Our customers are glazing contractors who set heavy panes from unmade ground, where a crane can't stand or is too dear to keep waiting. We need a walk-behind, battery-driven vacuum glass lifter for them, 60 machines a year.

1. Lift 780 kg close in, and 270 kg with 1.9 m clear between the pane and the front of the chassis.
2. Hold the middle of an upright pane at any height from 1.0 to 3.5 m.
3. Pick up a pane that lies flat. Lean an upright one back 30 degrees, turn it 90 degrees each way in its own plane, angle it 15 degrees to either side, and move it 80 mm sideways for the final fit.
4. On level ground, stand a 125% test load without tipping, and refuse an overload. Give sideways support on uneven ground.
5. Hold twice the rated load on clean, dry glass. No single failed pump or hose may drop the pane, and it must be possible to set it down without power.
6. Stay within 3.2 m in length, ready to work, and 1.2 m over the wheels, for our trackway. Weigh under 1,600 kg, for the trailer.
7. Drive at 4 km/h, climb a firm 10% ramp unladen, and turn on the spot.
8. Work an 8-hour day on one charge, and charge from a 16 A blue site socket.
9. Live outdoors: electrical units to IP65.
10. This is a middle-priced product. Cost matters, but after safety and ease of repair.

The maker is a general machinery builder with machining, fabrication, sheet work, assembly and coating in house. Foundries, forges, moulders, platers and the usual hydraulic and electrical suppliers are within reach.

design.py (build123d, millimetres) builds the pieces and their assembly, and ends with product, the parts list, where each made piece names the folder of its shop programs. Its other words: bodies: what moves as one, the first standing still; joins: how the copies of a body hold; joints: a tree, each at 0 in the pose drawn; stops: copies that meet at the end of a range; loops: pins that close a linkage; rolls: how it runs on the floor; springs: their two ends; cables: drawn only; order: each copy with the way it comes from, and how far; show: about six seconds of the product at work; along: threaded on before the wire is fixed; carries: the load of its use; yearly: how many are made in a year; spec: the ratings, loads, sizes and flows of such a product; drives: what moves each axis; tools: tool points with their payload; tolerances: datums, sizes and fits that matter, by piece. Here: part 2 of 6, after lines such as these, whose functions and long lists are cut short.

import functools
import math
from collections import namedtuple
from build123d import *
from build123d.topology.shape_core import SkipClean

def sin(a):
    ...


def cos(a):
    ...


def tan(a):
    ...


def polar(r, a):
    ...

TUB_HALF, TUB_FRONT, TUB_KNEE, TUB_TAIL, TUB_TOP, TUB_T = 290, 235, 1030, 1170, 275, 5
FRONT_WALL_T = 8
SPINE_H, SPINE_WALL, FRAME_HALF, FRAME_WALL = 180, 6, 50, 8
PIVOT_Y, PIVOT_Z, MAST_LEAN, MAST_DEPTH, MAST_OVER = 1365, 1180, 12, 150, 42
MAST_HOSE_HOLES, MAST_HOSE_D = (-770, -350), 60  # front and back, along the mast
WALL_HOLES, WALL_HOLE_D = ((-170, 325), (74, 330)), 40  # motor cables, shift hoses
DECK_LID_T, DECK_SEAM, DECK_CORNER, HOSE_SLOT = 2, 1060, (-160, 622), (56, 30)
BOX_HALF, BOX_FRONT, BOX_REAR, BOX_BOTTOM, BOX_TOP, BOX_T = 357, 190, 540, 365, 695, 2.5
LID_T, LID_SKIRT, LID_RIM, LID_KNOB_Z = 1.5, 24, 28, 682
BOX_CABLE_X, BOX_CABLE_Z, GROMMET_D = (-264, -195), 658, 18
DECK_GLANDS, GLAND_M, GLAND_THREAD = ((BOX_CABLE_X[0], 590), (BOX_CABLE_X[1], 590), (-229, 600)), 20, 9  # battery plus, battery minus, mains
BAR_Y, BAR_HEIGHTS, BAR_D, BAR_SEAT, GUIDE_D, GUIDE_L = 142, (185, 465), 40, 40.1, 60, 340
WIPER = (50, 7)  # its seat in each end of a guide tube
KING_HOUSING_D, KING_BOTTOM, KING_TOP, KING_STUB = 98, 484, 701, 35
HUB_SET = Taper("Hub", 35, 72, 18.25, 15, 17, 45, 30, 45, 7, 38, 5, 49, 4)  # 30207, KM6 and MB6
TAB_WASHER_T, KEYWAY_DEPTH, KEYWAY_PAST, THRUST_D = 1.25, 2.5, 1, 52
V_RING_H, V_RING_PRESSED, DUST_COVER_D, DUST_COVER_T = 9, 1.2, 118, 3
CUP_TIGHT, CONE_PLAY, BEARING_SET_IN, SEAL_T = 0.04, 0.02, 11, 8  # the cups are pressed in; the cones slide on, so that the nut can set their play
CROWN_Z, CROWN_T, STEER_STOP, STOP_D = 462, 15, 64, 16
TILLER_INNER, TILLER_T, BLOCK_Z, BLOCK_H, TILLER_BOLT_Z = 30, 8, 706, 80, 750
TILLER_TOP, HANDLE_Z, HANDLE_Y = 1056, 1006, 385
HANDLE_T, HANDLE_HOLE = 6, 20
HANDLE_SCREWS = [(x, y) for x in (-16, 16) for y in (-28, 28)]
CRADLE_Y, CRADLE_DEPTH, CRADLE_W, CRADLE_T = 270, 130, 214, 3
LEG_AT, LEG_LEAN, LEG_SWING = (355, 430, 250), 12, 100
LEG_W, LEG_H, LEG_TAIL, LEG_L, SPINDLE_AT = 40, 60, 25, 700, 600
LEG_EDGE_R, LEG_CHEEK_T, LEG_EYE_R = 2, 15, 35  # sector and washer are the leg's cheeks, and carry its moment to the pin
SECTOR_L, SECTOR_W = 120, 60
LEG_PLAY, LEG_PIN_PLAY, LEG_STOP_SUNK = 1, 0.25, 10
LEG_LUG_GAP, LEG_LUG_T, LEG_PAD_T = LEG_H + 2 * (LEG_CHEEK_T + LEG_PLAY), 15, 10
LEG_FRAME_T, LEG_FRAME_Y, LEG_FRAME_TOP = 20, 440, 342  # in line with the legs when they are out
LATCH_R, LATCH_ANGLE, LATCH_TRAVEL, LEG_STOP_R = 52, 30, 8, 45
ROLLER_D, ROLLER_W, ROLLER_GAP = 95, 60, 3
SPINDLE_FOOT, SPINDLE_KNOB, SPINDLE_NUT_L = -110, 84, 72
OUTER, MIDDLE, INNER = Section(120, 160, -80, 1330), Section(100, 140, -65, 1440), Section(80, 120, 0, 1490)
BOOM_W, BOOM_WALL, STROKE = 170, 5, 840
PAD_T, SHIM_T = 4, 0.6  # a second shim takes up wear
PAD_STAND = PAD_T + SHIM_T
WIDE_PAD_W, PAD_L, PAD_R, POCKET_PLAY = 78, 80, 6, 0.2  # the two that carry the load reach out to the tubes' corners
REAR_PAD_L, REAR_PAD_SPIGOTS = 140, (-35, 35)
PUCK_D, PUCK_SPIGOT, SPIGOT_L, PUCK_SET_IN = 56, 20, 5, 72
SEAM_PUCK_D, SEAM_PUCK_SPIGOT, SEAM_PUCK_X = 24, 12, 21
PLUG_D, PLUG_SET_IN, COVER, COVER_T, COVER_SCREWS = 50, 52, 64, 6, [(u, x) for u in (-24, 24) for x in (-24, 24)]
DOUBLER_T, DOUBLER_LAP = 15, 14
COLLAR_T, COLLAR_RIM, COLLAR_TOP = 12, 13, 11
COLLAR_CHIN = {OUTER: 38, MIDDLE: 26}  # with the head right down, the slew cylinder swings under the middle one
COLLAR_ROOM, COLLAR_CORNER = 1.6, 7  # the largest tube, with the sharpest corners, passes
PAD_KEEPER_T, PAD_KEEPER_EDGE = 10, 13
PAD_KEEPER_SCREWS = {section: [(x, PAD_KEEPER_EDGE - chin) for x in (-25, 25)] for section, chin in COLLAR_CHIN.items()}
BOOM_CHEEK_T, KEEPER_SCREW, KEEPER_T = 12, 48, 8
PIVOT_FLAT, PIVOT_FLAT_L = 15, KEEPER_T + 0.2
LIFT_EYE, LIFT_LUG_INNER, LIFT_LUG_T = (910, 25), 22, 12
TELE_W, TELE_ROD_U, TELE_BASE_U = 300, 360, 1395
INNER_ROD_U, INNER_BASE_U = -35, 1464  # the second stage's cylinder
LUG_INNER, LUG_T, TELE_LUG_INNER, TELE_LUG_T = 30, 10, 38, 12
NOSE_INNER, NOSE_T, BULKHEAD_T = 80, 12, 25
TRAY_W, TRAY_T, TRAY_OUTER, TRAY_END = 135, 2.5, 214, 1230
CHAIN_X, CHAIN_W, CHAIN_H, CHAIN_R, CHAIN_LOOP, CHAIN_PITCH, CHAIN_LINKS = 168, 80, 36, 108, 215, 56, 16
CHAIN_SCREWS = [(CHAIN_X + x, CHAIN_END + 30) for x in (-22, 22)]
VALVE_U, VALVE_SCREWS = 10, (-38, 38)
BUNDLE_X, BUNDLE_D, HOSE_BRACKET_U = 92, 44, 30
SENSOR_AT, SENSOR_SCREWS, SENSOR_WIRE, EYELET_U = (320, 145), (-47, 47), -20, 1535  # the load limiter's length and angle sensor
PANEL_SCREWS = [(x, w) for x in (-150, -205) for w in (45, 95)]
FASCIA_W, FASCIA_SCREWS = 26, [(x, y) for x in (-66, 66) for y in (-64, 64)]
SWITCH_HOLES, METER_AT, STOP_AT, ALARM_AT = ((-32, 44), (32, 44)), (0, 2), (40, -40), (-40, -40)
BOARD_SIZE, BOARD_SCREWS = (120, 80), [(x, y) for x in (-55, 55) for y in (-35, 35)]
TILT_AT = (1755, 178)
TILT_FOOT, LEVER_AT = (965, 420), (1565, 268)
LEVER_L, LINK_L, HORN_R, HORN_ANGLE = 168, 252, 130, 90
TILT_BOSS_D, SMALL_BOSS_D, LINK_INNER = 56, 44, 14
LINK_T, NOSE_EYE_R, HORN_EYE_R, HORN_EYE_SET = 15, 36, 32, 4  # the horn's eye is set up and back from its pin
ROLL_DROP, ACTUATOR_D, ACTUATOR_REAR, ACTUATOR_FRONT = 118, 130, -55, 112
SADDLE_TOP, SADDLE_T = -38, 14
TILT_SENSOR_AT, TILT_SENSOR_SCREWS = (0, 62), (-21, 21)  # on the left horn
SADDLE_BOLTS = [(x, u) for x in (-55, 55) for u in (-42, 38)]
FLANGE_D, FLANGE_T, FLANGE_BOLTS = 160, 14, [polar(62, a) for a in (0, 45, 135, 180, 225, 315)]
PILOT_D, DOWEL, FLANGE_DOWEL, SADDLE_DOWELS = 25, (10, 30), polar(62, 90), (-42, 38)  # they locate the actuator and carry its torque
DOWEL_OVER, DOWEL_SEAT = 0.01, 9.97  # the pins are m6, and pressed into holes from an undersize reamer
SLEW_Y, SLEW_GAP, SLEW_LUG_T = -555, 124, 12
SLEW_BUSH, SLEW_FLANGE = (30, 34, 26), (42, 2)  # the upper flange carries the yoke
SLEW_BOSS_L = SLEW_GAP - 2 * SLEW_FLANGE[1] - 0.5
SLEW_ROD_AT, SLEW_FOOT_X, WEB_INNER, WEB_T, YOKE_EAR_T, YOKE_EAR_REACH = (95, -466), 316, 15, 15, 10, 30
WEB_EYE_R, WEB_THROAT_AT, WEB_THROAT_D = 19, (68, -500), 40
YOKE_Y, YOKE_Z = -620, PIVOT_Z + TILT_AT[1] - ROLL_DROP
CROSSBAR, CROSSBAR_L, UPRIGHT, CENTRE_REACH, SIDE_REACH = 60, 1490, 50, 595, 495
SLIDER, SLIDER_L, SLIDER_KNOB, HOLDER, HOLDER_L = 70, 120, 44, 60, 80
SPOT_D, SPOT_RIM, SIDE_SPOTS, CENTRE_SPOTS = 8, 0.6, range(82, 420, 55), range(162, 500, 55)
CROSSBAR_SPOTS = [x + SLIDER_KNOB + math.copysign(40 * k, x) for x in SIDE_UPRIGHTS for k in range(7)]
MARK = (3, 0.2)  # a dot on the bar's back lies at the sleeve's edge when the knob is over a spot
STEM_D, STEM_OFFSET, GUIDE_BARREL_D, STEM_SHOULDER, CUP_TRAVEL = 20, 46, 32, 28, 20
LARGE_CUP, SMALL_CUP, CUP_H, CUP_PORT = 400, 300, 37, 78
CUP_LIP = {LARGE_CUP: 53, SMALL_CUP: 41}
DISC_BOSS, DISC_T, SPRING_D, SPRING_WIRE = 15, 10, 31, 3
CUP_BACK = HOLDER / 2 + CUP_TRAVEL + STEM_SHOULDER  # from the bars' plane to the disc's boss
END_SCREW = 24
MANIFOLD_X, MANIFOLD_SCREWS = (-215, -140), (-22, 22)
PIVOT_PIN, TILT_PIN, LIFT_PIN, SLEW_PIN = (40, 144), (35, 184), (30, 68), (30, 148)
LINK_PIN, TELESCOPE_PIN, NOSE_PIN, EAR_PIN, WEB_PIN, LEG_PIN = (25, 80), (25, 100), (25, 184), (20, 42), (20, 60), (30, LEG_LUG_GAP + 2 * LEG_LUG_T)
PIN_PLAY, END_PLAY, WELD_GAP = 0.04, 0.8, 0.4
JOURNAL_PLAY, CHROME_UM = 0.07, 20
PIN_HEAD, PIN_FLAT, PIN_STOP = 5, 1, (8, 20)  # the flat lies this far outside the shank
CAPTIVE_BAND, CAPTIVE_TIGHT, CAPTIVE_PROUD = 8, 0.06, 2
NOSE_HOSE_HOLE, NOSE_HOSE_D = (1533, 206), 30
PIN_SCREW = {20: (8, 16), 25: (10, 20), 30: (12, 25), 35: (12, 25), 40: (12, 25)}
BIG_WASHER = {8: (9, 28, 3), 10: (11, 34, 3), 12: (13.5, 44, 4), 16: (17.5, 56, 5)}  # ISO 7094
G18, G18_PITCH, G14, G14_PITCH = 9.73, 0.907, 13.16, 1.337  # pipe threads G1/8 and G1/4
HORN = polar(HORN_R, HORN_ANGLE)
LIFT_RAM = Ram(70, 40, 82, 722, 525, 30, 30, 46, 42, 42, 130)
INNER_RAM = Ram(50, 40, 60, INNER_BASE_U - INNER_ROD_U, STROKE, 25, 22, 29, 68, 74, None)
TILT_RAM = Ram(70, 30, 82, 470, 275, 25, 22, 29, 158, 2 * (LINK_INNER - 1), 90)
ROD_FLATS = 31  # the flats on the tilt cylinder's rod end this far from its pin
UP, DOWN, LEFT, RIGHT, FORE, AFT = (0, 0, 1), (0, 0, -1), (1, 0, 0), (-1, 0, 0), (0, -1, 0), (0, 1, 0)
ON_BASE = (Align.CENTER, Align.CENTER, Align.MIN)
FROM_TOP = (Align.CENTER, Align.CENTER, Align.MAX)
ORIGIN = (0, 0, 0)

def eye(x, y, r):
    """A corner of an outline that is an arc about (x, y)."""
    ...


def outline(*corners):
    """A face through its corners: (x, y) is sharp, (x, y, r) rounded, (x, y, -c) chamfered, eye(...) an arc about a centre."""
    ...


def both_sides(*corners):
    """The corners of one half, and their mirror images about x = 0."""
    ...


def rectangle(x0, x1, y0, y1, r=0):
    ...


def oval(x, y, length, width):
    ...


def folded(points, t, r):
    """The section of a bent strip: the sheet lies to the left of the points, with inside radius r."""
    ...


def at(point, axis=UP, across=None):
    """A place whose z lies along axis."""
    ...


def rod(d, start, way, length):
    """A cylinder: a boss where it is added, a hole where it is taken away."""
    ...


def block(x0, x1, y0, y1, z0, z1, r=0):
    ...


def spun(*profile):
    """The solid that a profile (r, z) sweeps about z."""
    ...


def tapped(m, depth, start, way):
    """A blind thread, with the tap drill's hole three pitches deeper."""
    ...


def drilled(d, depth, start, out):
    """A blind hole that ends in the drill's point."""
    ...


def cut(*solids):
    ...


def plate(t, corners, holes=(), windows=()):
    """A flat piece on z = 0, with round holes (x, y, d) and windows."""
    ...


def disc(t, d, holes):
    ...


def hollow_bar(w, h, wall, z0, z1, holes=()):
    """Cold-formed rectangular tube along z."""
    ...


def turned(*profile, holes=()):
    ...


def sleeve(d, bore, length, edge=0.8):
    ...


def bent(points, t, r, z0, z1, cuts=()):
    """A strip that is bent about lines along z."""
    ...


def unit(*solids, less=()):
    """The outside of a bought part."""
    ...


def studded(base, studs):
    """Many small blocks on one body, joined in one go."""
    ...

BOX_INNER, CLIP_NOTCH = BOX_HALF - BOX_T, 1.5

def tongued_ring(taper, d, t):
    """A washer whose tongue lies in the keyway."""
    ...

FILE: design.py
def make_tiller_block():
    with BuildPart() as piece:
        Box(2 * TILLER_INNER, 90, BLOCK_H, align=ON_BASE)
        cut(rod(KING_STUB, ORIGIN, UP, BLOCK_H), rod(10.2, (-TILLER_INNER, 0, TILLER_BOLT_Z - BLOCK_Z), LEFT, 2 * TILLER_INNER))
    return piece.part


def make_tiller_plate():
    tail = HANDLE_Z - HANDLE_T
    corners = [(-58, 716, 4), (150, 716, 90), (240, tail - 18, 95), (430, tail - 18, 6), (430, tail), (337, tail), (337, TILLER_TOP), (188, TILLER_TOP, 150), (98, 782, 45), (-58, 782, 4)]
    return plate(TILLER_T, corners, [(0, TILLER_BOLT_Z, 11)])


def make_tiller_stay():
    return turned((0, 0), (10, 0, -1), (10, 2 * TILLER_INNER, -1), (0, 2 * TILLER_INNER))


def make_handle_plate():
    return plate(HANDLE_T, rectangle(-46, 46, -46, 50, 8), [(x, y, 9) for x, y in HANDLE_SCREWS] + [(0, 0, HANDLE_HOLE)])


def make_remote_cradle():
    """A lip before and behind the remote, and a cheek at each side."""
    deep, wide = CRADLE_DEPTH / 2, CRADLE_W / 2
    with BuildPart() as cradle:
        extrude(Plane.YZ * folded([(-deep, 110), (-deep, 0), (deep, 0), (deep, 30)], CRADLE_T, CRADLE_T), 60, both=True)
        extrude(Plane.XZ * folded([(-wide, 50), (-wide, 0), (wide, 0), (wide, 50)], CRADLE_T, CRADLE_T), 35, both=True)
    return cradle.part


# ---------------------------------------------------------------- support legs

LATCH = polar(LATCH_R, LATCH_ANGLE)
LEG_STOP_ANGLE = math.degrees(math.asin((LEG_W + STOP_D) / 2 / LEG_STOP_R))
LEG_STOPS = [polar(LEG_STOP_R, 90 + LEG_STOP_ANGLE), polar(LEG_STOP_R, 90 - LEG_SWING - LEG_STOP_ANGLE)]
LEG_BORE = LEG_PIN[0] + LEG_PIN_PLAY


def make_leg_pad():
    return plate(LEG_PAD_T, rectangle(LEG_AT[1] - 55, LEG_AT[1] + 68, 188, LEG_FRAME_TOP + 2, 8))


def leg_lug(underside, holes):
    root = (TUB_HALF + LEG_PAD_T - LEG_AT[0] - underside * sin(LEG_LEAN)) / cos(LEG_LEAN)
    return plate(LEG_LUG_T, [(root, -45), (50, -56, 18), (74, 0, 20), (70, 34, 15), (20, 58, 15), (root, 58)], [(0, 0, LEG_PIN[0]), *holes])


def make_upper_leg_lug():
    return leg_lug(LEG_LUG_GAP / 2, [(*LATCH, 16)])


def make_lower_leg_lug():
    return leg_lug(-LEG_LUG_GAP / 2 - LEG_LUG_T, [(*stop, STOP_D + 0.2) for stop in LEG_STOPS])


def make_leg_tube():
    """The spindle's hole leans, so that the spindle stands upright when the leg is out. The section is solid flat bar."""
    down = Vector(0, *polar(1, LEG_LEAN))
    with BuildPart() as leg:
        with BuildSketch(Plane.XY.offset(-LEG_TAIL)):
            RectangleRounded(LEG_W, LEG_H, LEG_EDGE_R)
        extrude(amount=LEG_TAIL + LEG_L)
        cut(rod(LEG_BORE, (0, -LEG_H, 0), AFT, 2 * LEG_H), rod(25, Vector(0, 0, SPINDLE_AT) - down * LEG_H, down, 2 * LEG_H))
    return leg.part


def make_leg_sector():
    """The latch drops into one hole when the leg is folded, into the other when it is out. Its tongue doubles the leg's root."""
    holes = [polar(LATCH_R, LATCH_ANGLE + k * LEG_SWING) for k in (0, 1)]
    corners = [eye(0, 0, LEG_EYE_R), eye(*holes[0], 15), (SECTOR_W / 2, SECTOR_L, 15), (-SECTOR_W / 2, SECTOR_L, 15), eye(*holes[1], 15)]
    return plate(LEG_CHEEK_T, corners, [(0, 0, LEG_BORE)] + [(*h, 11) for h in holes])


def make_leg_washer():
    return disc(LEG_CHEEK_T, 2 * LEG_EYE_R, [(0, 0, LEG_BORE)])


def make_leg_end():
    return plate(8, rectangle(-LEG_W / 2, LEG_W / 2, -LEG_H / 2, LEG_H / 2, LEG_EDGE_R), [(0, 0, 20.2)])


def make_roller_axle():
    end = 8 + ROLLER_GAP + ROLLER_W - 13.5
    return turned((0, 0), (10, 0, -1), (10, 8), (14, 8), (14, 8 + ROLLER_GAP), (10, 8 + ROLLER_GAP), (10, end, -1), (0, end), holes=[tapped(8, 16, (0, 0, end), DOWN)])


def make_leg_roller():
    return turned((10.15, 0, -0.5), (ROLLER_D / 2, 0, 8), (ROLLER_D / 2, ROLLER_W, 8), (16, ROLLER_W, -0.5), (16, ROLLER_W - 14), (10.15, ROLLER_W - 14))


def make_spindle_nut():
    half = SPINDLE_NUT_L / 2
    return turned((8.5, -half), (12.45, -half, -0.8), (12.45, half, -0.8), (8, half), (8, half - 30), (8.5, half - 30))


# ---------------------------------------------------------------- boom


def round_the_tube(section, u):
    """The middle of the top, both sides and the bottom of a section, and the way out."""
    return [((x * section.w / 2, y * section.h / 2, u), (x, y, 0)) for x, y in ((0, 1), (1, 0), (-1, 0), (0, -1))]


def wall_holes(d, places):
    return [rod(d, point, -Vector(way), BOOM_WALL + 1) for point, way in places]


def plug_places(section):
    return round_the_tube(section, section.front - PLUG_SET_IN)[:3]


def mouth_holes(section):
    """A hole and four threads for each of the three plugs, and a notch in the floor for the bottom pad."""
    half = WIDE_PAD_W / 2 + POCKET_PLAY
    notch = outline(*rectangle(-half, half, section.front - PAD_L - POCKET_PLAY, section.front + 2 * PAD_R, PAD_R))
    screws_ = [(Vector(place) + Vector(UP).cross(Vector(way)) * x + Vector(0, 0, u), way) for place, way in plug_places(section) for u, x in COVER_SCREWS]
    return [*wall_holes(PLUG_D, plug_places(section)), *wall_holes(6, screws_), Solid.extrude(Plane.XZ.offset(section.h / 2) * notch, (0, BOOM_WALL, 0))]


def beside_the_seam(section):
    return [((s * SEAM_PUCK_X, -section.h / 2, section.rear + PUCK_SET_IN), FORE) for s in (-1, 1)]


def tail_holes(section):
    """For the spigots of the rear pad and the four pucks."""
    centre = section.rear + PUCK_SET_IN
    return wall_holes(PUCK_SPIGOT, [round_the_tube(section, centre + u)[0] for u in REAR_PAD_SPIGOTS] + round_the_tube(section, centre)[1:3]) + wall_holes(SEAM_PUCK_SPIGOT, beside_the_seam(section))


def boom_tube(section, holes):
    return hollow_bar(section.w, section.h, BOOM_WALL, section.rear, section.front, holes)


CLAMPS = [(s, u) for s in (-1, 1) for u in (420, 900)]
CLAMP_W = 215


def make_outer_boom():
    valve = [((x, OUTER.h / 2, VALVE_U), AFT) for x in VALVE_SCREWS]
    clamps = [((s * OUTER.w / 2, CLAMP_W - BOOM_W, u), (s, 0, 0)) for s, u in CLAMPS]
    sensor = [((-OUTER.w / 2, SENSOR_AT[1] - BOOM_W, SENSOR_AT[0] + u), RIGHT) for u in SENSOR_SCREWS]
    return boom_tube(OUTER, mouth_holes(OUTER) + wall_holes(5, valve + clamps + sensor))


def make_middle_boom():
    pin = rod(LINK_PIN[0], (-MIDDLE.w, 0, INNER_ROD_U), LEFT, 2 * MIDDLE.w)
    return boom_tube(MIDDLE, mouth_holes(MIDDLE) + tail_holes(MIDDLE) + [pin])


def make_inner_boom():
    pin = rod(LINK_PIN[0], (-INNER.w, 0, INNER_BASE_U), LEFT, 2 * INNER.w)
    return boom_tube(INNER, tail_holes(INNER) + [pin])


def doubler(section):
    """The floor of the bottom pad's pocket, welded to both corners of the tube and to the collar."""
    return plate(DOUBLER_T, rectangle(-PAD_L / 2 - DOUBLER_LAP, PAD_L / 2 - COLLAR_T, -section.w / 2, section.w / 2, 4))


def make_outer_doubler():
    return doubler(OUTER)


def make_middle_doubler():
    return doubler(MIDDLE)


def make_lug_doubler():
    """Takes the lift cylinder's thrust out to the tube's webs."""
    return plate(DOUBLER_T, rectangle(-90, 100, -OUTER.w / 2, OUTER.w / 2, 8))


def collar(section):
    """It is welded lying against the tube's underside, flush with the mouth; its chin takes the pad keeper."""
    x, y = section.w / 2, section.h / 2
    window = rectangle(-x - COLLAR_ROOM / 2, x + COLLAR_ROOM / 2, -y, y + COLLAR_ROOM, COLLAR_CORNER)
    return plate(COLLAR_T, rectangle(-x - COLLAR_RIM, x + COLLAR_RIM, -y - COLLAR_CHIN[section], y + COLLAR_TOP, 18), [(sx, sy - y, 10) for sx, sy in PAD_KEEPER_SCREWS[section]], [window])


def make_outer_collar():
    return collar(OUTER)


def make_middle_collar():
    return collar(MIDDLE)


def make_boom_end():
    return plate(4, rectangle(-OUTER.w / 2 + 2, OUTER.w / 2 - 2, -OUTER.h / 2 + 2, OUTER.h / 2 - 2, 8))


def bottom_plate(t):
    """It lies in the notch in the tube's floor, between the notch's end and the keeper."""
    return plate(t, rectangle(-PAD_L / 2, PAD_L / 2, -WIDE_PAD_W / 2, WIDE_PAD_W / 2, PAD_R))


def make_bottom_pad():
    return bottom_plate(BOOM_WALL + PAD_T)


def make_bottom_shim():
    return bottom_plate(SHIM_T)


def pad_keeper(section):
    """Shuts the bottom pad's pocket."""
    return plate(PAD_KEEPER_T, rectangle(-45, 45, -COLLAR_CHIN[section], BOOM_WALL + 1, 5), [(x, y, 11) for x, y in PAD_KEEPER_SCREWS[section]])


def make_pad_keeper():
    return pad_keeper(OUTER)


def make_middle_pad_keeper():
    return pad_keeper(MIDDLE)


def make_slide_plug():
    """It fills a hole through the tube's wall, and is changed from outside."""
    r, length = (PLUG_D - POCKET_PLAY) / 2, BOOM_WALL + PAD_STAND
    return turned((0, 0), (r, 0, -0.5), (r, length, -1), (0, length))


def make_plug_cover():
    return plate(COVER_T, rectangle(-COVER / 2, COVER / 2, -COVER / 2, COVER / 2, 8), [(u, x, 6.6) for u, x in COVER_SCREWS])


def make_rear_shim():
    return plate(SHIM_T, rectangle(-REAR_PAD_L / 2, REAR_PAD_L / 2, -WIDE_PAD_W / 2, WIDE_PAD_W / 2, 6), [(u, 0, PUCK_SPIGOT + 0.5) for u in REAR_PAD_SPIGOTS])


def make_puck_shim():
    return disc(SHIM_T, PUCK_D, [(0, 0, PUCK_SPIGOT + 0.5)])


def make_rear_pad():
    """Its two spigots sit in the top of the sliding tube."""
    with BuildPart() as pad:
        with BuildSketch():
            RectangleRounded(REAR_PAD_L, WIDE_PAD_W, 6)
        extrude(amount=-PAD_T)
        with Locations([(u, 0) for u in REAR_PAD_SPIGOTS]):
            Cylinder(PUCK_SPIGOT / 2 - 0.1, SPIGOT_L, align=ON_BASE)
    return pad.part


def puck(d, hole, t):
    """Its spigot sits in the wall of the sliding tube."""
    spigot = (hole - POCKET_PLAY) / 2
    return turned((0, -SPIGOT_L), (spigot, -SPIGOT_L, -0.5), (spigot, 0), (d / 2, 0), (d / 2, t, -1), (0, t))


def make_slide_puck():
    return puck(PUCK_D, PUCK_SPIGOT, PAD_T)


def make_seam_puck():
    """One runs on each side of the weld bead."""
    return puck(SEAM_PUCK_D, SEAM_PUCK_SPIGOT, PAD_STAND)


def make_boom_cheek():
    top = TRAY_W - 6
    return plate(BOOM_CHEEK_T, [eye(0, 0, 82), (250, 95, 8), (250, top, 6), (-68, top, 10)], [(0, 0, PIVOT_PIN[0]), (0, KEEPER_SCREW, 10)])


def make_boom_lug():
    root = BOOM_W - OUTER.h / 2 - DOUBLER_T - LIFT_EYE[1]
    return plate(LIFT_LUG_T, [eye(0, 0, 35), (85, root), (-75, root)], [(0, 0, LIFT_PIN[0])])


def telescope_lug(section, ahead, behind):
    root = BOOM_W + section.h / 2 - TELE_W
    return plate(TELE_LUG_T, [(-behind, root), (ahead, root), eye(0, 0, 26)], [(0, 0, TELESCOPE_PIN[0])])


def make_rod_lug():
    return telescope_lug(OUTER, 60, 100)


def make_barrel_lug():
    return telescope_lug(MIDDLE, 28, 55)


def make_lifting_lug():
    return plate(10, [(-45, 0), (45, 0), eye(0, 42, 26)], [(0, 42, 28)])


def make_chain_tray():
    inner, floor = OUTER.w / 2, TRAY_W - TRAY_T
    return bent([(inner, floor + 24), (inner, floor), (TRAY_OUTER, floor), (TRAY_OUTER, floor + 20)], TRAY_T, TRAY_T, 0, TRAY_END, [rod(5.5, (x, floor - 1, u + CHAIN_PITCH), AFT, 5) for x, u in CHAIN_SCREWS])


def make_chain_bracket():
    u = CHAIN_SCREWS[0][1]
    return plate(5, [(NOSE_INNER + NOSE_T, -u - 45), (TRAY_OUTER, -u - 22, 8), (TRAY_OUTER, -u + 22, 8), (NOSE_INNER + NOSE_T, -u + 45)], [(x, -u, 5) for x, u in CHAIN_SCREWS])


def make_panel_bracket():
    root = -OUTER.w / 2 - BOOM_CHEEK_T
    return plate(5, [(root, 55), (root, 115), (-222, 115, 8), (-222, 28, 8), (-125, 28, 10)], [(x, w, 5.5) for x, w in PANEL_SCREWS])


def make_hose_bracket():
    """Holds the sleeved hoses where they come on to the boom."""
    root, tip = OUTER.w / 2, BUNDLE_X + 36
    return plate(6, [(root, CLAMP_W - 48), (tip, CLAMP_W - 26, 16), (tip, CLAMP_W + 36, 16), (root, CLAMP_W + 36, 4)], [(BUNDLE_X, CLAMP_W, BUNDLE_D + 4)])


def make_bulkhead():
    return plate(BULKHEAD_T, rectangle(-NOSE_INNER, NOSE_INNER, -77, 80), windows=[rectangle(-31, 31, 22, 50, 12)])


def make_nose_plate():
    """The slew cylinder passes in front of its eye as the yoke turns."""
    root = INNER.front
    corners = [(root, 90, 10), (root + 45, 90, 15), (root + 95, 135, 40), eye(*TILT_AT, NOSE_EYE_R), (1670, 302, 60), (1500, 335, 100), (1130, 452, 120), eye(*TILT_FOOT, 32), (1075, 335, 40), (1250, 335, 100), (1365, 262, 80), (root, 225, 20)]
    access = (TELE_BASE_U, TELE_W, 40)  # for the telescope cylinder's pin
    return plate(NOSE_T, corners, [(*TILT_AT, TILT_PIN[0]), (*LEVER_AT, NOSE_PIN[0]), (*TILT_FOOT, NOSE_PIN[0]), access, (*NOSE_HOSE_HOLE, NOSE_HOSE_D), (EYELET_U, SENSOR_AT[1] + SENSOR_WIRE, 5)])


def pin(d, grip, flat=False):
    m, screw = PIN_SCREW[d]
    r, end, head = (d - (JOURNAL_PLAY if flat else PIN_PLAY)) / 2, -grip - END_PLAY, d / 2 + PIN_HEAD
    flats = [block(d / 2 + PIN_FLAT, head, -head, head, 0, PIN_HEAD)] if flat else []
    return turned((0, end), (r, end, -1), (r, 0), (head, 0), (head, PIN_HEAD, -1), (0, PIN_HEAD), holes=[tapped(m, screw, (0, 0, end), UP), *flats])


def make_pin_stop():
    return plate(PIN_HEAD, rectangle(0, PIN_STOP[0], -PIN_STOP[1] / 2, PIN_STOP[1] / 2, 1))


def make_yoke_pin_stop():
    """The same block, plated with the yoke and the knuckle."""
    return make_pin_stop()


def make_pivot_pin():
    """The keeper sits on its flat, under a washer."""
    (d, grip), top = PIVOT_PIN, PIVOT_FLAT_L
    r, end = (d - JOURNAL_PLAY) / 2, -grip - 2
    return turned((0, end), (r, end, -1), (r, top, -1), (0, top), holes=[tapped(*PIN_SCREW[d], (0, 0, top), DOWN), block(PIVOT_FLAT, d, -d, d, 0, top)])


def make_pivot_keeper():
    d = PIVOT_PIN[0]
    with BuildPart() as keeper:
        add(plate(KEEPER_T, [eye(0, 0, 32), eye(0, KEEPER_SCREW, 16)], [(0, KEEPER_SCREW, 11)]))
        with BuildSketch():
            Circle(d / 2 + 0.1)
            with Locations((0, PIVOT_FLAT + 0.1)):
                Rectangle(d, d, align=(Align.CENTER, Align.MIN), mode=Mode.SUBTRACT)
        extrude(amount=KEEPER_T, mode=Mode.SUBTRACT)
    return keeper.part


def make_lift_pin():
    return pin(*LIFT_PIN, flat=True)


def make_link_pin():
    return pin(*LINK_PIN, flat=True)


def make_telescope_pin():
    return pin(*TELESCOPE_PIN)


def make_web_pin():
    return pin(*WEB_PIN, flat=True)


def make_nose_pin():
    return pin(*NOSE_PIN, flat=True)


def make_tilt_pin():
    return pin(*TILT_PIN, flat=True)


def make_slew_pin():
    return pin(*SLEW_PIN, flat=True)


def make_ear_pin():
    return pin(*EAR_PIN)


def make_leg_pin():
    return pin(*LEG_PIN)


def make_captive_pin():
    """A running fit in the cylinder's eye and the far wall. Only the band that goes in last is a drive fit, in the near wall; the outer boom's walls lie over both ends."""
    r, tight, half = (LINK_PIN[0] - PIN_PLAY) / 2, (LINK_PIN[0] + CAPTIVE_TIGHT) / 2, MIDDLE.w / 2 + CAPTIVE_PROUD
    return turned((0, -half), (r, -half, -1), (r, half - CAPTIVE_BAND - 1), (tight, half - CAPTIVE_BAND), (tight, half, -1), (0, half))


def bowed(t, length, bow, width, ends, holes):
    """A curved link along x."""
    with BuildPart() as link:
        with BuildSketch() as shape:
            SlotArc(Edge.make_three_point_arc(ORIGIN, (length / 2, bow), (length, 0)), width)
            for x, r in zip((0, length), ends):
                with Locations((x, 0)):
                    Circle(r)
            for x, d in zip((0, length), holes):
                with Locations((x, 0)):
                    Circle(d / 2, mode=Mode.SUBTRACT)
        extrude(amount=t)
    return link.part

def make_tilt_lever():
    return bowed(LUG_T, LEVER_L, 22, 44, (33, 26), (SMALL_BOSS_D + 0.2, LINK_PIN[0]))


def make_tilt_link():
    return bowed(LINK_T, LINK_L, 34, 54, (28, 28), (28, 28))


def make_lever_boss():
    return sleeve(SMALL_BOSS_D, 28, 2 * NOSE_INNER - 2)


def make_link_spacer():
    return sleeve(40, 30, 2 * LINK_INNER)


def make_tilt_boss():
    return sleeve(TILT_BOSS_D, 39, 2 * NOSE_INNER - 2)


def make_head_horn():
    """The tilt boss is welded all round in its hole. The slew cylinder passes its front edge as the yoke turns."""
    corners = [(-52, SADDLE_TOP), (40, SADDLE_TOP), (40, 5, 60), eye(HORN[0] - HORN_EYE_SET, HORN[1] + HORN_EYE_SET, HORN_EYE_R), (-52, 25, 60)]
    return plate(LUG_T, corners, [(*HORN, LINK_PIN[0]), (0, 0, TILT_BOSS_D + 0.2), *((TILT_SENSOR_AT[0] + u, TILT_SENSOR_AT[1], 5) for u in TILT_SENSOR_SCREWS)])


def make_head_saddle():
    """The actuator lies against its upper face as drawn."""
    return plate(SADDLE_T, rectangle(-72, 72, -54, 58, 8), [(x, -u, 13) for x, u in SADDLE_BOLTS] + [(0, -u, DOWEL_SEAT) for u in SADDLE_DOWELS])


def make_roll_flange():
    """The actuator's shaft lies against its upper face as drawn."""
    return disc(FLANGE_T, FLANGE_D, [(x, y, 13) for x, y in FLANGE_BOLTS] + [(0, 0, PILOT_D), (*FLANGE_DOWEL, DOWEL_SEAT)])


TILT_Y = PIVOT_Y - TILT_AT[0]
FLANGE_FRONT = TILT_Y - ACTUATOR_FRONT - FLANGE_T


def make_slew_boss():
    return sleeve(TILT_BOSS_D, SLEW_BUSH[1], SLEW_BOSS_L, SLEW_FLANGE[1])


def make_slew_web():
    root, rod_at = FLANGE_FRONT - SLEW_Y, (SLEW_ROD_AT[0], SLEW_ROD_AT[1] - SLEW_Y)
    corners = [(-74, root), (-74, root - 14, 8), (-30, -6), (54, -15, 30), (134, 15, 25), eye(*rod_at, WEB_EYE_R), (rod_at[0] - WEB_EYE_R, root)]
    with BuildPart() as web:
        add(plate(WEB_T, corners, [(*rod_at, WEB_PIN[0])]))
        cut(rod(TILT_BOSS_D + 0.2, ORIGIN, UP, WEB_T), rod(WEB_THROAT_D, (WEB_THROAT_AT[0], WEB_THROAT_AT[1] - SLEW_Y, 0), UP, WEB_T))
    return web.part


# ---------------------------------------------------------------- yoke

CORNER = Vector(1, 1, 0).normalized()
SPOT_DEPTH = SPOT_RIM + SPOT_D / 2 / tan(59)


def corner_reach(size, r=8):
    """From the axis of a square tube to the crown of its corner."""
    return (size / 2 - r) * math.sqrt(2) + r


def spot_places(size, heights, sides=(1, -1), to_edge=HOLDER_L / 2):
    """The spots on the crowns of the rear corners, and their marks on the back: size, depth, place and the way out."""
    ways = [Vector(s * CORNER.X, CORNER.Y, 0) for s in sides]
    spots = [(SPOT_D, SPOT_RIM, way * corner_reach(size) + Vector(0, 0, z), way) for way in ways for z in heights]
    return spots + [(*MARK, Vector(0, size / 2, z + to_edge), Vector(AFT)) for z in heights]


def spot_drillings(places):
    return [drilled(*place) for place in places]


def end_screw(size, z):
    return rod(6, (0, -size / 2, z), AFT, 5)


CROSSBAR_PLACES = spot_places(CROSSBAR, CROSSBAR_SPOTS, [1], SLIDER_L / 2 - SLIDER_KNOB)


def make_crossbar():
    half = CROSSBAR_L / 2
    manifolds = [rod(4, (0, CROSSBAR / 2, x + dx), FORE, 5) for x in MANIFOLD_X for dx in MANIFOLD_SCREWS]
    return hollow_bar(CROSSBAR, CROSSBAR, 4, -half, half, [end_screw(CROSSBAR, s * (half - END_SCREW)) for s in (-1, 1)] + manifolds + spot_drillings(CROSSBAR_PLACES))


def make_centre_upright():
    return hollow_bar(UPRIGHT, UPRIGHT, 4, CROSSBAR / 2, CENTRE_REACH, [end_screw(UPRIGHT, CENTRE_REACH - END_SCREW), *spot_drillings(spot_places(UPRIGHT, CENTRE_SPOTS))])


def make_side_upright():
    return hollow_bar(UPRIGHT, UPRIGHT, 4, SLIDER / 2, SIDE_REACH, [end_screw(UPRIGHT, SIDE_REACH - END_SCREW), *spot_drillings(spot_places(UPRIGHT, SIDE_SPOTS))])


def make_yoke_ear():
    """Welded over a corner of the crossbar, in line with its wall."""
    return plate(YOKE_EAR_T, [(-24, YOKE_EAR_REACH), (50, YOKE_EAR_REACH), (50, YOKE_EAR_REACH - 9, 4), (21, YOKE_EAR_REACH - 11, 5), eye(0, 0, 20)], [(0, 0, WEB_PIN[0])])


def make_hub_cross():
    arm, half, reach = 27, CROSSBAR / 2 - 2, SLEW_GAP / 2
    quarter = [(64, half, 5), (arm, half, 10), (arm, reach)]
    return plate(5, both_sides(*((c[0], -c[1], *c[2:]) for c in quarter[::-1]), *quarter))


def make_hub_lug():
    """Its window passes the largest tube, with the sharpest corners; it is welded lying against the tube's back."""
    half = UPRIGHT / 2 + WELD_GAP
    return plate(SLEW_LUG_T, [(-43, -40, 8), (43, -40, 8), (43, 30, 30), eye(0, SLEW_Y - YOKE_Y, 30), (-43, 30, 30)], [(0, SLEW_Y - YOKE_Y, SLEW_PIN[0])], [rectangle(-half, half, -half - WELD_GAP, half - WELD_GAP, 6)])


def clamp_sleeve(size, length, knob=0):
    """Slides on a bar; its knob presses on the bar's corner."""
    return hollow_bar(size, size, 4, -length / 2, length / 2, [rod(18, CORNER * (size / 2 - 6) + Vector(0, 0, knob), CORNER, 30)])


def make_crossbar_sleeve():
    return clamp_sleeve(SLIDER, SLIDER_L, SLIDER_KNOB)


def make_holder_sleeve():
    return clamp_sleeve(HOLDER, HOLDER_L)


def make_knob_boss():
    return turned((5, 0), (8.9, 0, -0.5), (8.9, 18, -0.5), (5, 18))


def make_stem_barrel():
    return sleeve(GUIDE_BARREL_D, STEM_D + 0.1, HOLDER, 0.5)


STEM_L = CUP_BACK + HOLDER / 2


def make_cup_stem():
    r = STEM_D / 2 - 0.02
    return turned((0, 0), (r, 0, -1), (r, STEM_L - STEM_SHOULDER), (12, STEM_L - STEM_SHOULDER), (12, STEM_L, -0.5), (0, STEM_L), holes=[tapped(8, 16, ORIGIN, UP), tapped(10, 20, (0, 0, STEM_L), DOWN)])


def make_cup_spring():
    with BuildPart() as spring:
        with BuildSketch():
            Circle(SPRING_D / 2)
            Circle(SPRING_D / 2 - SPRING_WIRE, mode=Mode.SUBTRACT)
        extrude(amount=CUP_TRAVEL + STEM_SHOULDER)
    return spring.part


DISC_FRONT, DISC_NOSE, SCREW_SEAT = DISC_BOSS + DISC_T, 32, 19


def cup_disc(d):
    r = d / 2 - CUP_LIP[d]
    return turned((5.5, 0), (25, 0, -1), (25, DISC_BOSS), (r, DISC_BOSS), (r, DISC_FRONT), (13, DISC_FRONT), (13, DISC_NOSE), (9, DISC_NOSE), (9, SCREW_SEAT), (5.5, SCREW_SEAT),
                  holes=[rod(G18, (CUP_PORT, 0, 0), UP, CUP_H)])


def cup_pad(d):
    """Rubber, bonded to the disc: a sealing lip round rings of studs that carry the pane."""
    r, rim, floor = d / 2, d / 2 - CUP_LIP[d], DISC_NOSE - 1
    rings = [26 + 10.5 * k for k in range(int((r - 50) / 10.5) + 1)]
    with BuildPart() as pad:
        with BuildSketch(Plane.XZ):
            add(outline((13, DISC_FRONT), (rim, DISC_FRONT), (rim, DISC_BOSS), (rim + 7, DISC_BOSS), (r, CUP_H - 2), (r, CUP_H), (r - 3, CUP_H), (r - 13, floor + 3), (r - 14, floor), (13, floor)))
        revolve(axis=Axis.Z)
        studs = []
        for ring in rings:
            count = 18 if ring < 45 else 36 if ring < 88 else 72 if ring < 160 else 96
            near, far = (math.pi * (ring + s) / count - 1 for s in (-4, 4))
            stud = Solid.extrude(outline((ring - 4.2, -near), (ring + 4.2, -far), (ring + 4.2, far), (ring - 4.2, near)).moved(Pos(0, 0, floor)), (0, 0, 2))
            studs += [stud.moved(Rot(0, 0, a)) for k in range(count) if math.dist(polar(ring, a := (k + 0.5) * 360 / count), (CUP_PORT, 0)) > 14]
        cut(rod(14, (CUP_PORT, 0, DISC_FRONT), UP, CUP_H))
    return studded(pad.part, studs)


def make_large_cup_disc():
    return cup_disc(LARGE_CUP)


def make_small_cup_disc():
    return cup_disc(SMALL_CUP)


def make_large_cup_pad():
    return cup_pad(LARGE_CUP)


def make_small_cup_pad():
    return cup_pad(SMALL_CUP)


# ---------------------------------------------------------------- control panel


def make_panel_fascia():
    windows = [rectangle(x - 15.2, x + 15.2, y - 12.2, y + 12.2, 0.5) for x, y in SWITCH_HOLES]
    return plate(2, rectangle(-74, 74, -72, 72, 8), [(*METER_AT, 52.4), (*STOP_AT, 22.3), (*ALARM_AT, 22.3)] + [(x, y, 4.5) for x, y in FASCIA_SCREWS], windows)


def make_vacuum_board():
    """Works the two pumps and the alarm while the slide valve is in, and sounds by itself if its supply then fails."""
    x, y = (s / 2 for s in BOARD_SIZE)
    return plate(1.6, rectangle(-x, x, -y, y), [(x, y, 3.2) for x, y in BOARD_SCREWS])


# ---------------------------------------------------------------- bought: standard parts

HEX_HEADS = {6: (10, 4), 8: (13, 5.3), 10: (16, 6.4), 12: (18, 7.5), 16: (24, 10)}  # across flats, height
NYLON_NUTS = {5: (8, 4.7, 6.2), 10: (16, 8.4, 11.4)}  # across flats, hexagon, height
CAP_HEADS = {3: (5.5, 3, 2.5), 4: (7, 4, 3), 5: (8.5, 5, 4), 6: (10, 6, 5), 8: (13, 8, 6), 10: (16, 10, 8), 12: (18, 12, 10)}  # diameter, height, key
BUTTON_HEADS = {4: (7.6, 2.2, 2.5), 5: (9.5, 2.75, 3), 6: (10.5, 3.3, 4), 8: (14, 4.4, 5)}


def hexagon(across_flats, z, height):
    return Solid.extrude(outline(*(polar(across_flats / 2 / cos(30), 60 * k) for k in range(6))).moved(Pos(0, 0, z)), (0, 0, height))


@functools.cache
def screw(standard, m, length):
    shank = rod(m, ORIGIN, DOWN, length)
    if standard == "ISO4017":
        return unit(shank, hexagon(HEX_HEADS[m][0], 0, HEX_HEADS[m][1]))
    d, h, key = (CAP_HEADS if standard == "ISO4762" else BUTTON_HEADS)[m]
    crown = [(d / 2, h, -0.1 * m)] if standard == "ISO4762" else [(d / 2, 0.15 * h), (0.42 * d, 0.65 * h), (0.27 * d, h)]
    return unit(shank, spun((0, 0), (d / 2, 0), *crown, (0, h)), less=[hexagon(key, 0.45 * h, h)])


def washer(m):
    bore, d, t = BIG_WASHER[m]
    return disc(t, d, [(0, 0, bore)])


def bush(bore, d, length):
    """Wrapped, PTFE-lined; drawn as it sits in its seat."""
    return turned((bore / 2 + 0.025, 0), (d / 2, 0, -0.5), (d / 2, length, -0.5), (bore / 2 + 0.025, length))


def make_slew_bush():
    """Flanged, PTFE-lined; its flange lies on z = 0."""
    (bore, d, length), (flange, t) = SLEW_BUSH, SLEW_FLANGE
    return turned((bore / 2 + 0.025, t - length), (d / 2, t - length, -0.5), (d / 2, 0), (flange / 2, 0), (flange / 2, t), (bore / 2 + 0.025, t, 0.9 * t))


def make_dowel_pin():
    r, length = (DOWEL[0] + DOWEL_OVER) / 2, DOWEL[1]
    return turned((0, 0), (r, 0, -0.6), (r, length, 0.8), (0, length))


def make_drain_plug():
    return unit(rod(G18, ORIGIN, DOWN, 8), spun((0, 0), (7, 0), (7, 3, -0.5), (0, 3)), less=[hexagon(5, -2, 5)])


def nylon_nut(m):
    across_flats, body, height = NYLON_NUTS[m]
    return unit(hexagon(across_flats, 0, body), rod(across_flats - 1, ORIGIN, UP, height), less=[rod(m, ORIGIN, UP, height)])


def across_rings(taper, share):
    return (taper.bore + share * (taper.od - taper.bore)) / 2


def bearing_cup(taper):
    return turned((across_rings(taper, 0.62), 0), (taper.od / 2, 0, -1), (taper.od / 2, taper.cup_w), (across_rings(taper, 0.82), taper.cup_w))


def bearing_cone(taper):
    """The inner ring with its rollers and cage."""
    face, small, rib = taper.t - taper.cone_w, across_rings(taper, 0.35), across_rings(taper, 0.5)
    rollers = [(across_rings(taper, 0.62 + 0.2 * z / taper.cup_w) - 0.04, z) for z in (3, taper.cup_w - 0.1)]
    return turned((taper.bore / 2, face), (small, face), (small, 3), *rollers, (rib, taper.cup_w + 1), (rib, taper.t), (taper.bore / 2, taper.t, -1))


def lock_nut(taper):
    bore, r, t = taper.thread / 2, taper.nut_d / 2, taper.nut_t
    return unit(spun((bore, 0), (taper.nut_face / 2, 0), (r, 2), (r, t), (bore, t)), less=[block(r - 2, r + 1, -taper.key / 2, taper.key / 2, 0, t).moved(Rot(0, 0, 90 * k)) for k in range(4)])


def tab_washer(taper):
    """One tab is bent up into a slot of the nut; the others are drawn flat."""
    root, slot, half, t = taper.nut_face / 2 - 1, taper.nut_d / 2 - 1.8, taper.key / 2 - 0.2, TAB_WASHER_T
    tabs = [block(root, taper.tabs_d / 2, -half, half, 0, t).moved(Rot(0, 0, 360 * k / 13)) for k in range(1, 13)]
    return unit(tongued_ring(taper, taper.nut_face, t), *tabs, block(root, slot + t, -half, half, 0, t), block(slot, slot + t, -half, half, 0, t + 4.5))


def make_v_ring():
    """Drawn free: it is stretched 3% over the kingpin's housing, and the dust cover presses its lip down."""
    r, top = 0.97 * KING_HOUSING_D / 2, V_RING_H + V_RING_PRESSED
    return turned((r, 0), (r + 7, 0), (r + 5.5, 5.5), (r + 3.5, 6.3), (r + 9, top - 1), (r + 8.5, top), (r + 7, top), (r, 7))


def make_bar_wiper():
    lip, (d, depth) = BAR_D / 2, WIPER
    return turned((lip + 2.5, 0), (d / 2, 0, -0.4), (d / 2, depth), (lip + 2.5, depth), (lip + 1, depth + 3), (lip, depth + 3), (lip, depth + 1), (lip + 2.5, depth - 3))


def shaft_seal(taper):
    lip, r = taper.seal / 2, taper.od / 2
    return turned((lip, 0), (r, 0), (r, SEAL_T, -0.6), (r - 2.5, SEAL_T), (r - 2.5, 2.5), (lip + 3.5, 2.5), (lip + 3.5, 6.5), (lip, 6.5))


def make_hub_cap():
    """Its ribbed rubber seat is drawn as it sits."""
    seat = HUB_SET.od / 2 + 0.025
    return turned((34.5, -7), (seat, -7), (seat, 0), (38, 0), (38, 2), (30, 16, 8), (0, 16), (0, 14.5), (29, 14.5, 7), (34.5, 4))


def make_clip_nut():
    """Along z out of the battery box's back, with the sheet's edge toward -y."""
    edge, inside = LID_KNOB_Z - BOX_TOP + CLIP_NOTCH, -BOX_T - 0.8
    return unit(block(-8, 8, edge - 0.8, 9, inside, 0.8), rod(9, (0, 0, inside), DOWN, 5.2), less=[block(-8, 8, edge, 9, -BOX_T, 0), rod(6.6, ORIGIN, UP, 1), rod(6, (0, 0, -BOX_T), DOWN, 6)])


def crimp_eye():
    return unit(block(-5, 5, -12, 5, 0, 1, 2), rod(6, (0, -8, 3), FORE, 10), less=[rod(5.3, ORIGIN, UP, 1)])


def make_bonded_seal():
    return disc(1.5, 16, [(0, 0, 10.7)])


def star_knob(d, hub, height, stud=None, bore=None):
    with BuildPart() as knob:
        with BuildSketch(Plane.XY.offset(height / 2)) as star:
            Circle(d / 2)
            with PolarLocations(0.56 * d, 7):
                Circle(0.15 * d, mode=Mode.SUBTRACT)
            fillet(star.vertices(), 0.06 * d)
        extrude(amount=height / 2)
        add(spun((0, 0), (d / 2 + 1, 0), (d / 2 + 1, 0.8 * height), (0.3 * d, height), (0, height)), mode=Mode.INTERSECT)
        Cylinder(hub / 2, height / 2, align=ON_BASE)
        if stud:
            Cylinder(stud[0] / 2, stud[1], align=FROM_TOP)
        else:
            Cylinder(bore[0] / 2, bore[1], align=ON_BASE, mode=Mode.SUBTRACT)
    return knob.part


CLAMP_STUD, THRUST_POINT = 30, 4.5


def make_clamp_knob():
    r, shoulder = SPOT_D / 2 - 0.05, THRUST_POINT - CLAMP_STUD
    return unit(star_knob(50, 18, 34, stud=(10, -shoulder)), spun((0, -CLAMP_STUD), (r, r / tan(59) - CLAMP_STUD), (r, shoulder), (0, shoulder)))


def make_deck_knob():
    return star_knob(40, 14, 26, stud=(8, 16))


def make_lid_knob():
    return star_knob(32, 12, 21, stud=(6, 12))


def make_spindle_knob():
    return turned((8, 0), (13, 0, -1), (13, 16, 8), (40, 23, 2), (40, 28, 2), (0, 28), (0, 22), (8, 22))


def make_leg_spindle():
    """Its tilting base is drawn fast on the stud."""
    return turned((0, SPINDLE_FOOT), (25, SPINDLE_FOOT), (25, SPINDLE_FOOT + 6, -2), (8, SPINDLE_FOOT + 6), (8, SPINDLE_KNOB + 22), (0, SPINDLE_KNOB + 22))


def make_latch_body():
    return unit(hexagon(19, 0, 8), rod(16, ORIGIN, DOWN, LEG_LUG_T), less=[rod(10.1, (0, 0, 4), DOWN, LEG_LUG_T + 4), rod(6.1, (0, 0, 8), DOWN, 4)])


def make_latch_plunger():
    return turned((0, -LEG_LUG_T - LATCH_TRAVEL), (5, -LEG_LUG_T - LATCH_TRAVEL, -0.6), (5, 4 - LATCH_TRAVEL), (3, 4 - LATCH_TRAVEL), (3, 8), (9, 8), (9, 24), (15.5, 27, 2), (15.5, 37, 4), (0, 37))


def tube_plug(size):
    """Its ribs are drawn as they sit in the tube."""
    outer, inner = size / 2, size / 2 - 4
    return unit(block(-outer, outer, -outer, outer, 0, 5, 8), block(-inner, inner, -inner, inner, -17, 0, 4), less=[block(3 - inner, inner - 3, 3 - inner, inner - 3, -17, 0, 2)])


def make_crossbar_plug():
    return tube_plug(CROSSBAR)


def make_upright_plug():
    return tube_plug(UPRIGHT)


ELBOW_H, ELBOW_REACH = 15, 23.5


def make_hose_elbow():
    return unit(rod(G18, ORIGIN, DOWN, 6), hexagon(13, 0, 5), rod(12, ORIGIN, UP, 22), rod(15, (-7, 0, ELBOW_H), LEFT, ELBOW_REACH + 7),
                less=[rod(5.6, (0, 0, -6), UP, 6 + ELBOW_H), rod(8.2, (-4, 0, ELBOW_H), LEFT, 30)])


def grommet(length, width, t):
    """For a hole or a slot in a sheet that lies on z = 0; its small lip is pushed through from above."""
    def layer(grow, z0, z1):
        return Solid.extrude(outline(*oval(0, 0, length + 2 * grow, width + 2 * grow)).moved(Pos(0, 0, z0)), (0, 0, z1 - z0)) if length > width else rod(width + 2 * grow, (0, 0, z0), UP, z1 - z0)

    return unit(layer(1.2, -1.5, 0), layer(0, 0, t), layer(3, t, t + 1.5), less=[layer(-2.5, -1.5, t + 1.5)])


def make_cable_grommet():
    return grommet(GROMMET_D, GROMMET_D, BOX_T)


def make_wall_grommet():
    return grommet(WALL_HOLE_D, WALL_HOLE_D, FRONT_WALL_T)


def make_mast_grommet():
    return grommet(MAST_HOSE_D, MAST_HOSE_D, FRAME_WALL)


def make_nose_grommet():
    return grommet(NOSE_HOSE_D, NOSE_HOSE_D, NOSE_T)


def make_tiller_grommet():
    return grommet(HANDLE_HOLE, HANDLE_HOLE, HANDLE_T)


def make_cable_gland():
    """Its sealing ring and insert are drawn as part of it."""
    return unit(rod(GLAND_M, ORIGIN, DOWN, GLAND_THREAD), hexagon(24, 0, 5), rod(GLAND_M, ORIGIN, UP, 9), hexagon(24, 9, 10), spun((0, 19), (11.5, 19), (11.5, 26, 5), (0, 26)), less=[rod(11.2, (0, 0, 26), DOWN, 26 + GLAND_THREAD)])


def make_gland_nut():
    return unit(hexagon(26, 0, 6), less=[rod(GLAND_M, ORIGIN, UP, 6)])


def make_hose_grommet():
    return grommet(*HOSE_SLOT, DECK_LID_T)


MANIFOLD_PORTS = (-12, 0, 12)


def make_vacuum_manifold():
    return unit(block(-29, 29, -10, 10, 0, 20, 3), *(rod(11, (x, -22, 10), AFT, 44) for x in MANIFOLD_PORTS), rod(16, (0, 0, 20), UP, 18), less=[rod(4.5, (x, 0, 0), UP, 20) for x in MANIFOLD_SCREWS])


def make_pipe_clamp():
    return unit(block(-15, 15, -22, 22, 0, 20, 3), less=[rod(5.5, ORIGIN, UP, 20), *(rod(10.2, (-15, y, 10), LEFT, 30) for y in (-12, 12))])


# ---------------------------------------------------------------- bought: oil cylinders and the rotary actuator


def ram_lengths(ram):
    """Along the barrel: the floor and the end of the piston's room, and the front of the gland."""
    front = ram.closed - ram.eye - 11
    end = front - round(0.6 * ram.bore)
    return end - ram.stroke - round(0.5 * ram.bore), end, front


def ram_ports(ram):
    return ram.neck + 30, ram_lengths(ram)[2] - 30


def ram_eye(ram, x, width, stalk):
    wide = min(width, ram.rod) / 2 - 1
    return [rod(2 * ram.eye, (x, -width / 2, 0), AFT, width), block(min(x, x + stalk), max(x, x + stalk), -wide, wide, -0.7 * ram.eye, 0.7 * ram.eye)]


BASE_ELBOWS = [(INNER_BASE_U - NOSE_HOSE_HOLE[0] - y / 2, y, NOSE_HOSE_HOLE[1] - BOOM_W) for y in (-14, 14)]
TRANSDUCERS = [(LIFT_RAM.valve + 32, y, LIFT_RAM.tube / 2 + 17) for y in (-14, 14)]
END_SWITCH_GAP = 5  # it sees the piston this far from the barrel's floor
END_SWITCH_THREAD, END_SWITCH_SETBACK, END_PORT_DEPTH = 12, 1, 14  # its port opens into the bore, short of the piston's seal, and its face stands back from the bore
END_SWITCH = (ram_lengths(LIFT_RAM)[0] + END_SWITCH_GAP, LIFT_RAM.bore / 2 + END_SWITCH_SETBACK + END_SWITCH_THREAD, 0)


def base_ports(ram):
    """A valve on the base, a pipe from it to the gland end, and two elbows that stand out through the bulkhead."""
    r, gland = ram.tube / 2, ram_ports(ram)[1]
    parts = [block(-ram.eye, 70, -28, 28, 18, 50, 3), rod(10, (70, 0, r + 8), LEFT, gland - 70), rod(20, (gland, 0, 0), UP, r + 16)]
    for x, y, z in BASE_ELBOWS:
        parts += [hexagon(19, 0, 8).moved(at((-ram.eye, y, z), RIGHT)), rod(14, (-ram.eye, y, z), RIGHT, 7 - x - ram.eye), rod(12, (x, y, z), FORE, 14)]
    return parts


def ram_barrel(ram):
    """Along x from its pin, with the ports toward +z. The bushes in the eyes are drawn as part of them."""
    floor, end, front = ram_lengths(ram)
    r = ram.tube / 2
    tube = spun((0, ram.neck), (r, ram.neck, -2), (r, front - 14), (r - 1, front - 13), (r, front - 12), (r, front, -2), (0, front)).moved(Rot(0, 90, 0))
    ports = base_ports(ram) if ram is INNER_RAM else [rod(20, (x, 0, 0), UP, r + 9) for x in ram_ports(ram)]
    if ram.valve:
        half = min(r - 6, 28)
        ports += [block(ram.valve - 32, ram.valve + 32, -half, half, r / 2, r + 32, 3), *(hexagon(19, 0, 16).moved(at((ram.valve + x, 0, r + 32))) for x in (-15, 15))]
    with BuildPart() as barrel:
        add([tube, *(port.moved(Rot(ram.turn, 0, 0)) for port in ports), *ram_eye(ram, 0, ram.base_w, ram.neck + 1)])
        cut(rod(ram.bore, (floor, 0, 0), LEFT, end - floor), rod(ram.rod + 0.1, (end, 0, 0), LEFT, front - end), rod(ram.pin + 0.1, (0, -ram.base_w / 2, 0), AFT, ram.base_w))
        if ram is LIFT_RAM:
            add([rod(22, END_SWITCH, FORE, END_SWITCH_THREAD), spun((0, 0), (4, 0), (4, 5), (11, 5), (11, 13, -1), (0, 13)).moved(Pos(ram.valve - 15, 0, r + 48))])  # the switch's boss and the lowering screw
            cut(*(rod(G14, port, RIGHT, 14) for port in TRANSDUCERS), rod(12, END_SWITCH, FORE, END_PORT_DEPTH))
    return barrel.part


def ram_rod(ram):
    floor, end, _ = ram_lengths(ram)
    with BuildPart() as piston_rod:
        add([rod(ram.bore - 0.1, (floor, 0, 0), LEFT, end - floor - ram.stroke), rod(ram.rod, (floor, 0, 0), LEFT, ram.closed - ram.eye - floor - 1), *ram_eye(ram, ram.closed, ram.rod_w, -ram.eye - 4)])
        cut(rod(ram.pin + 0.1, (ram.closed, -ram.rod_w / 2, 0), AFT, ram.rod_w))
        if ram is TILT_RAM:  # two flats, where the rod lies between the links' eyes
            cut(*(block(ram.closed - ROD_FLATS, ram.closed, *sorted((s * ram.rod_w / 2, s * ram.rod)), -ram.rod, ram.rod) for s in (-1, 1)))
    return piston_rod.part


TRANSDUCER_PLUG = (20, 0, 48)


def make_pressure_transducer():
    """With its angled plug."""
    reach, _, height = TRANSDUCER_PLUG
    return unit(rod(G14, ORIGIN, DOWN, 12), hexagon(22, 0, 8), rod(19, ORIGIN, UP, 34), rod(14, ORIGIN, UP, height + 7), rod(10, (0, 0, height), LEFT, reach))


END_SWITCH_PLUG = (18, 0, 24)


def make_lift_end_switch():
    """With its angled plug."""
    reach, _, height = END_SWITCH_PLUG
    return unit(rod(12, ORIGIN, DOWN, END_SWITCH_THREAD), hexagon(17, 0, 6), rod(14, ORIGIN, UP, height + 7), rod(10, (0, 0, height), LEFT, reach))


FOOT_H = ROLL_DROP + SADDLE_TOP - SADDLE_T
SHAFT_FLANGE_T = 18


def make_rotary_actuator():
    """Along z, its foot toward +y, its load-holding valve below. The ends of the pocket stop the shaft just past a half turn."""
    front, r = ACTUATOR_FRONT - SHAFT_FLANGE_T - 1, ACTUATOR_D / 2
    pocket = rod(104, (0, 0, -1), UP, 32) & block(-r, r, -r, 10, -1, 31)
    return unit(spun((0, ACTUATOR_REAR), (r, ACTUATOR_REAR, -4), (r, front, -2), (0, front)), block(-68, 68, FOOT_H - 26, FOOT_H, -54, 50), block(-28, 28, -r - 26, -r + 10, -10, 50, 3),
                less=[rod(80.1, (0, 0, front), DOWN, 130), pocket, *(rod(12, (x, FOOT_H, u), FORE, 23) for x, u in SADDLE_BOLTS), *(rod(DOWEL[0] + PIN_PLAY, (0, FOOT_H, u), FORE, 18) for u in SADDLE_DOWELS)])
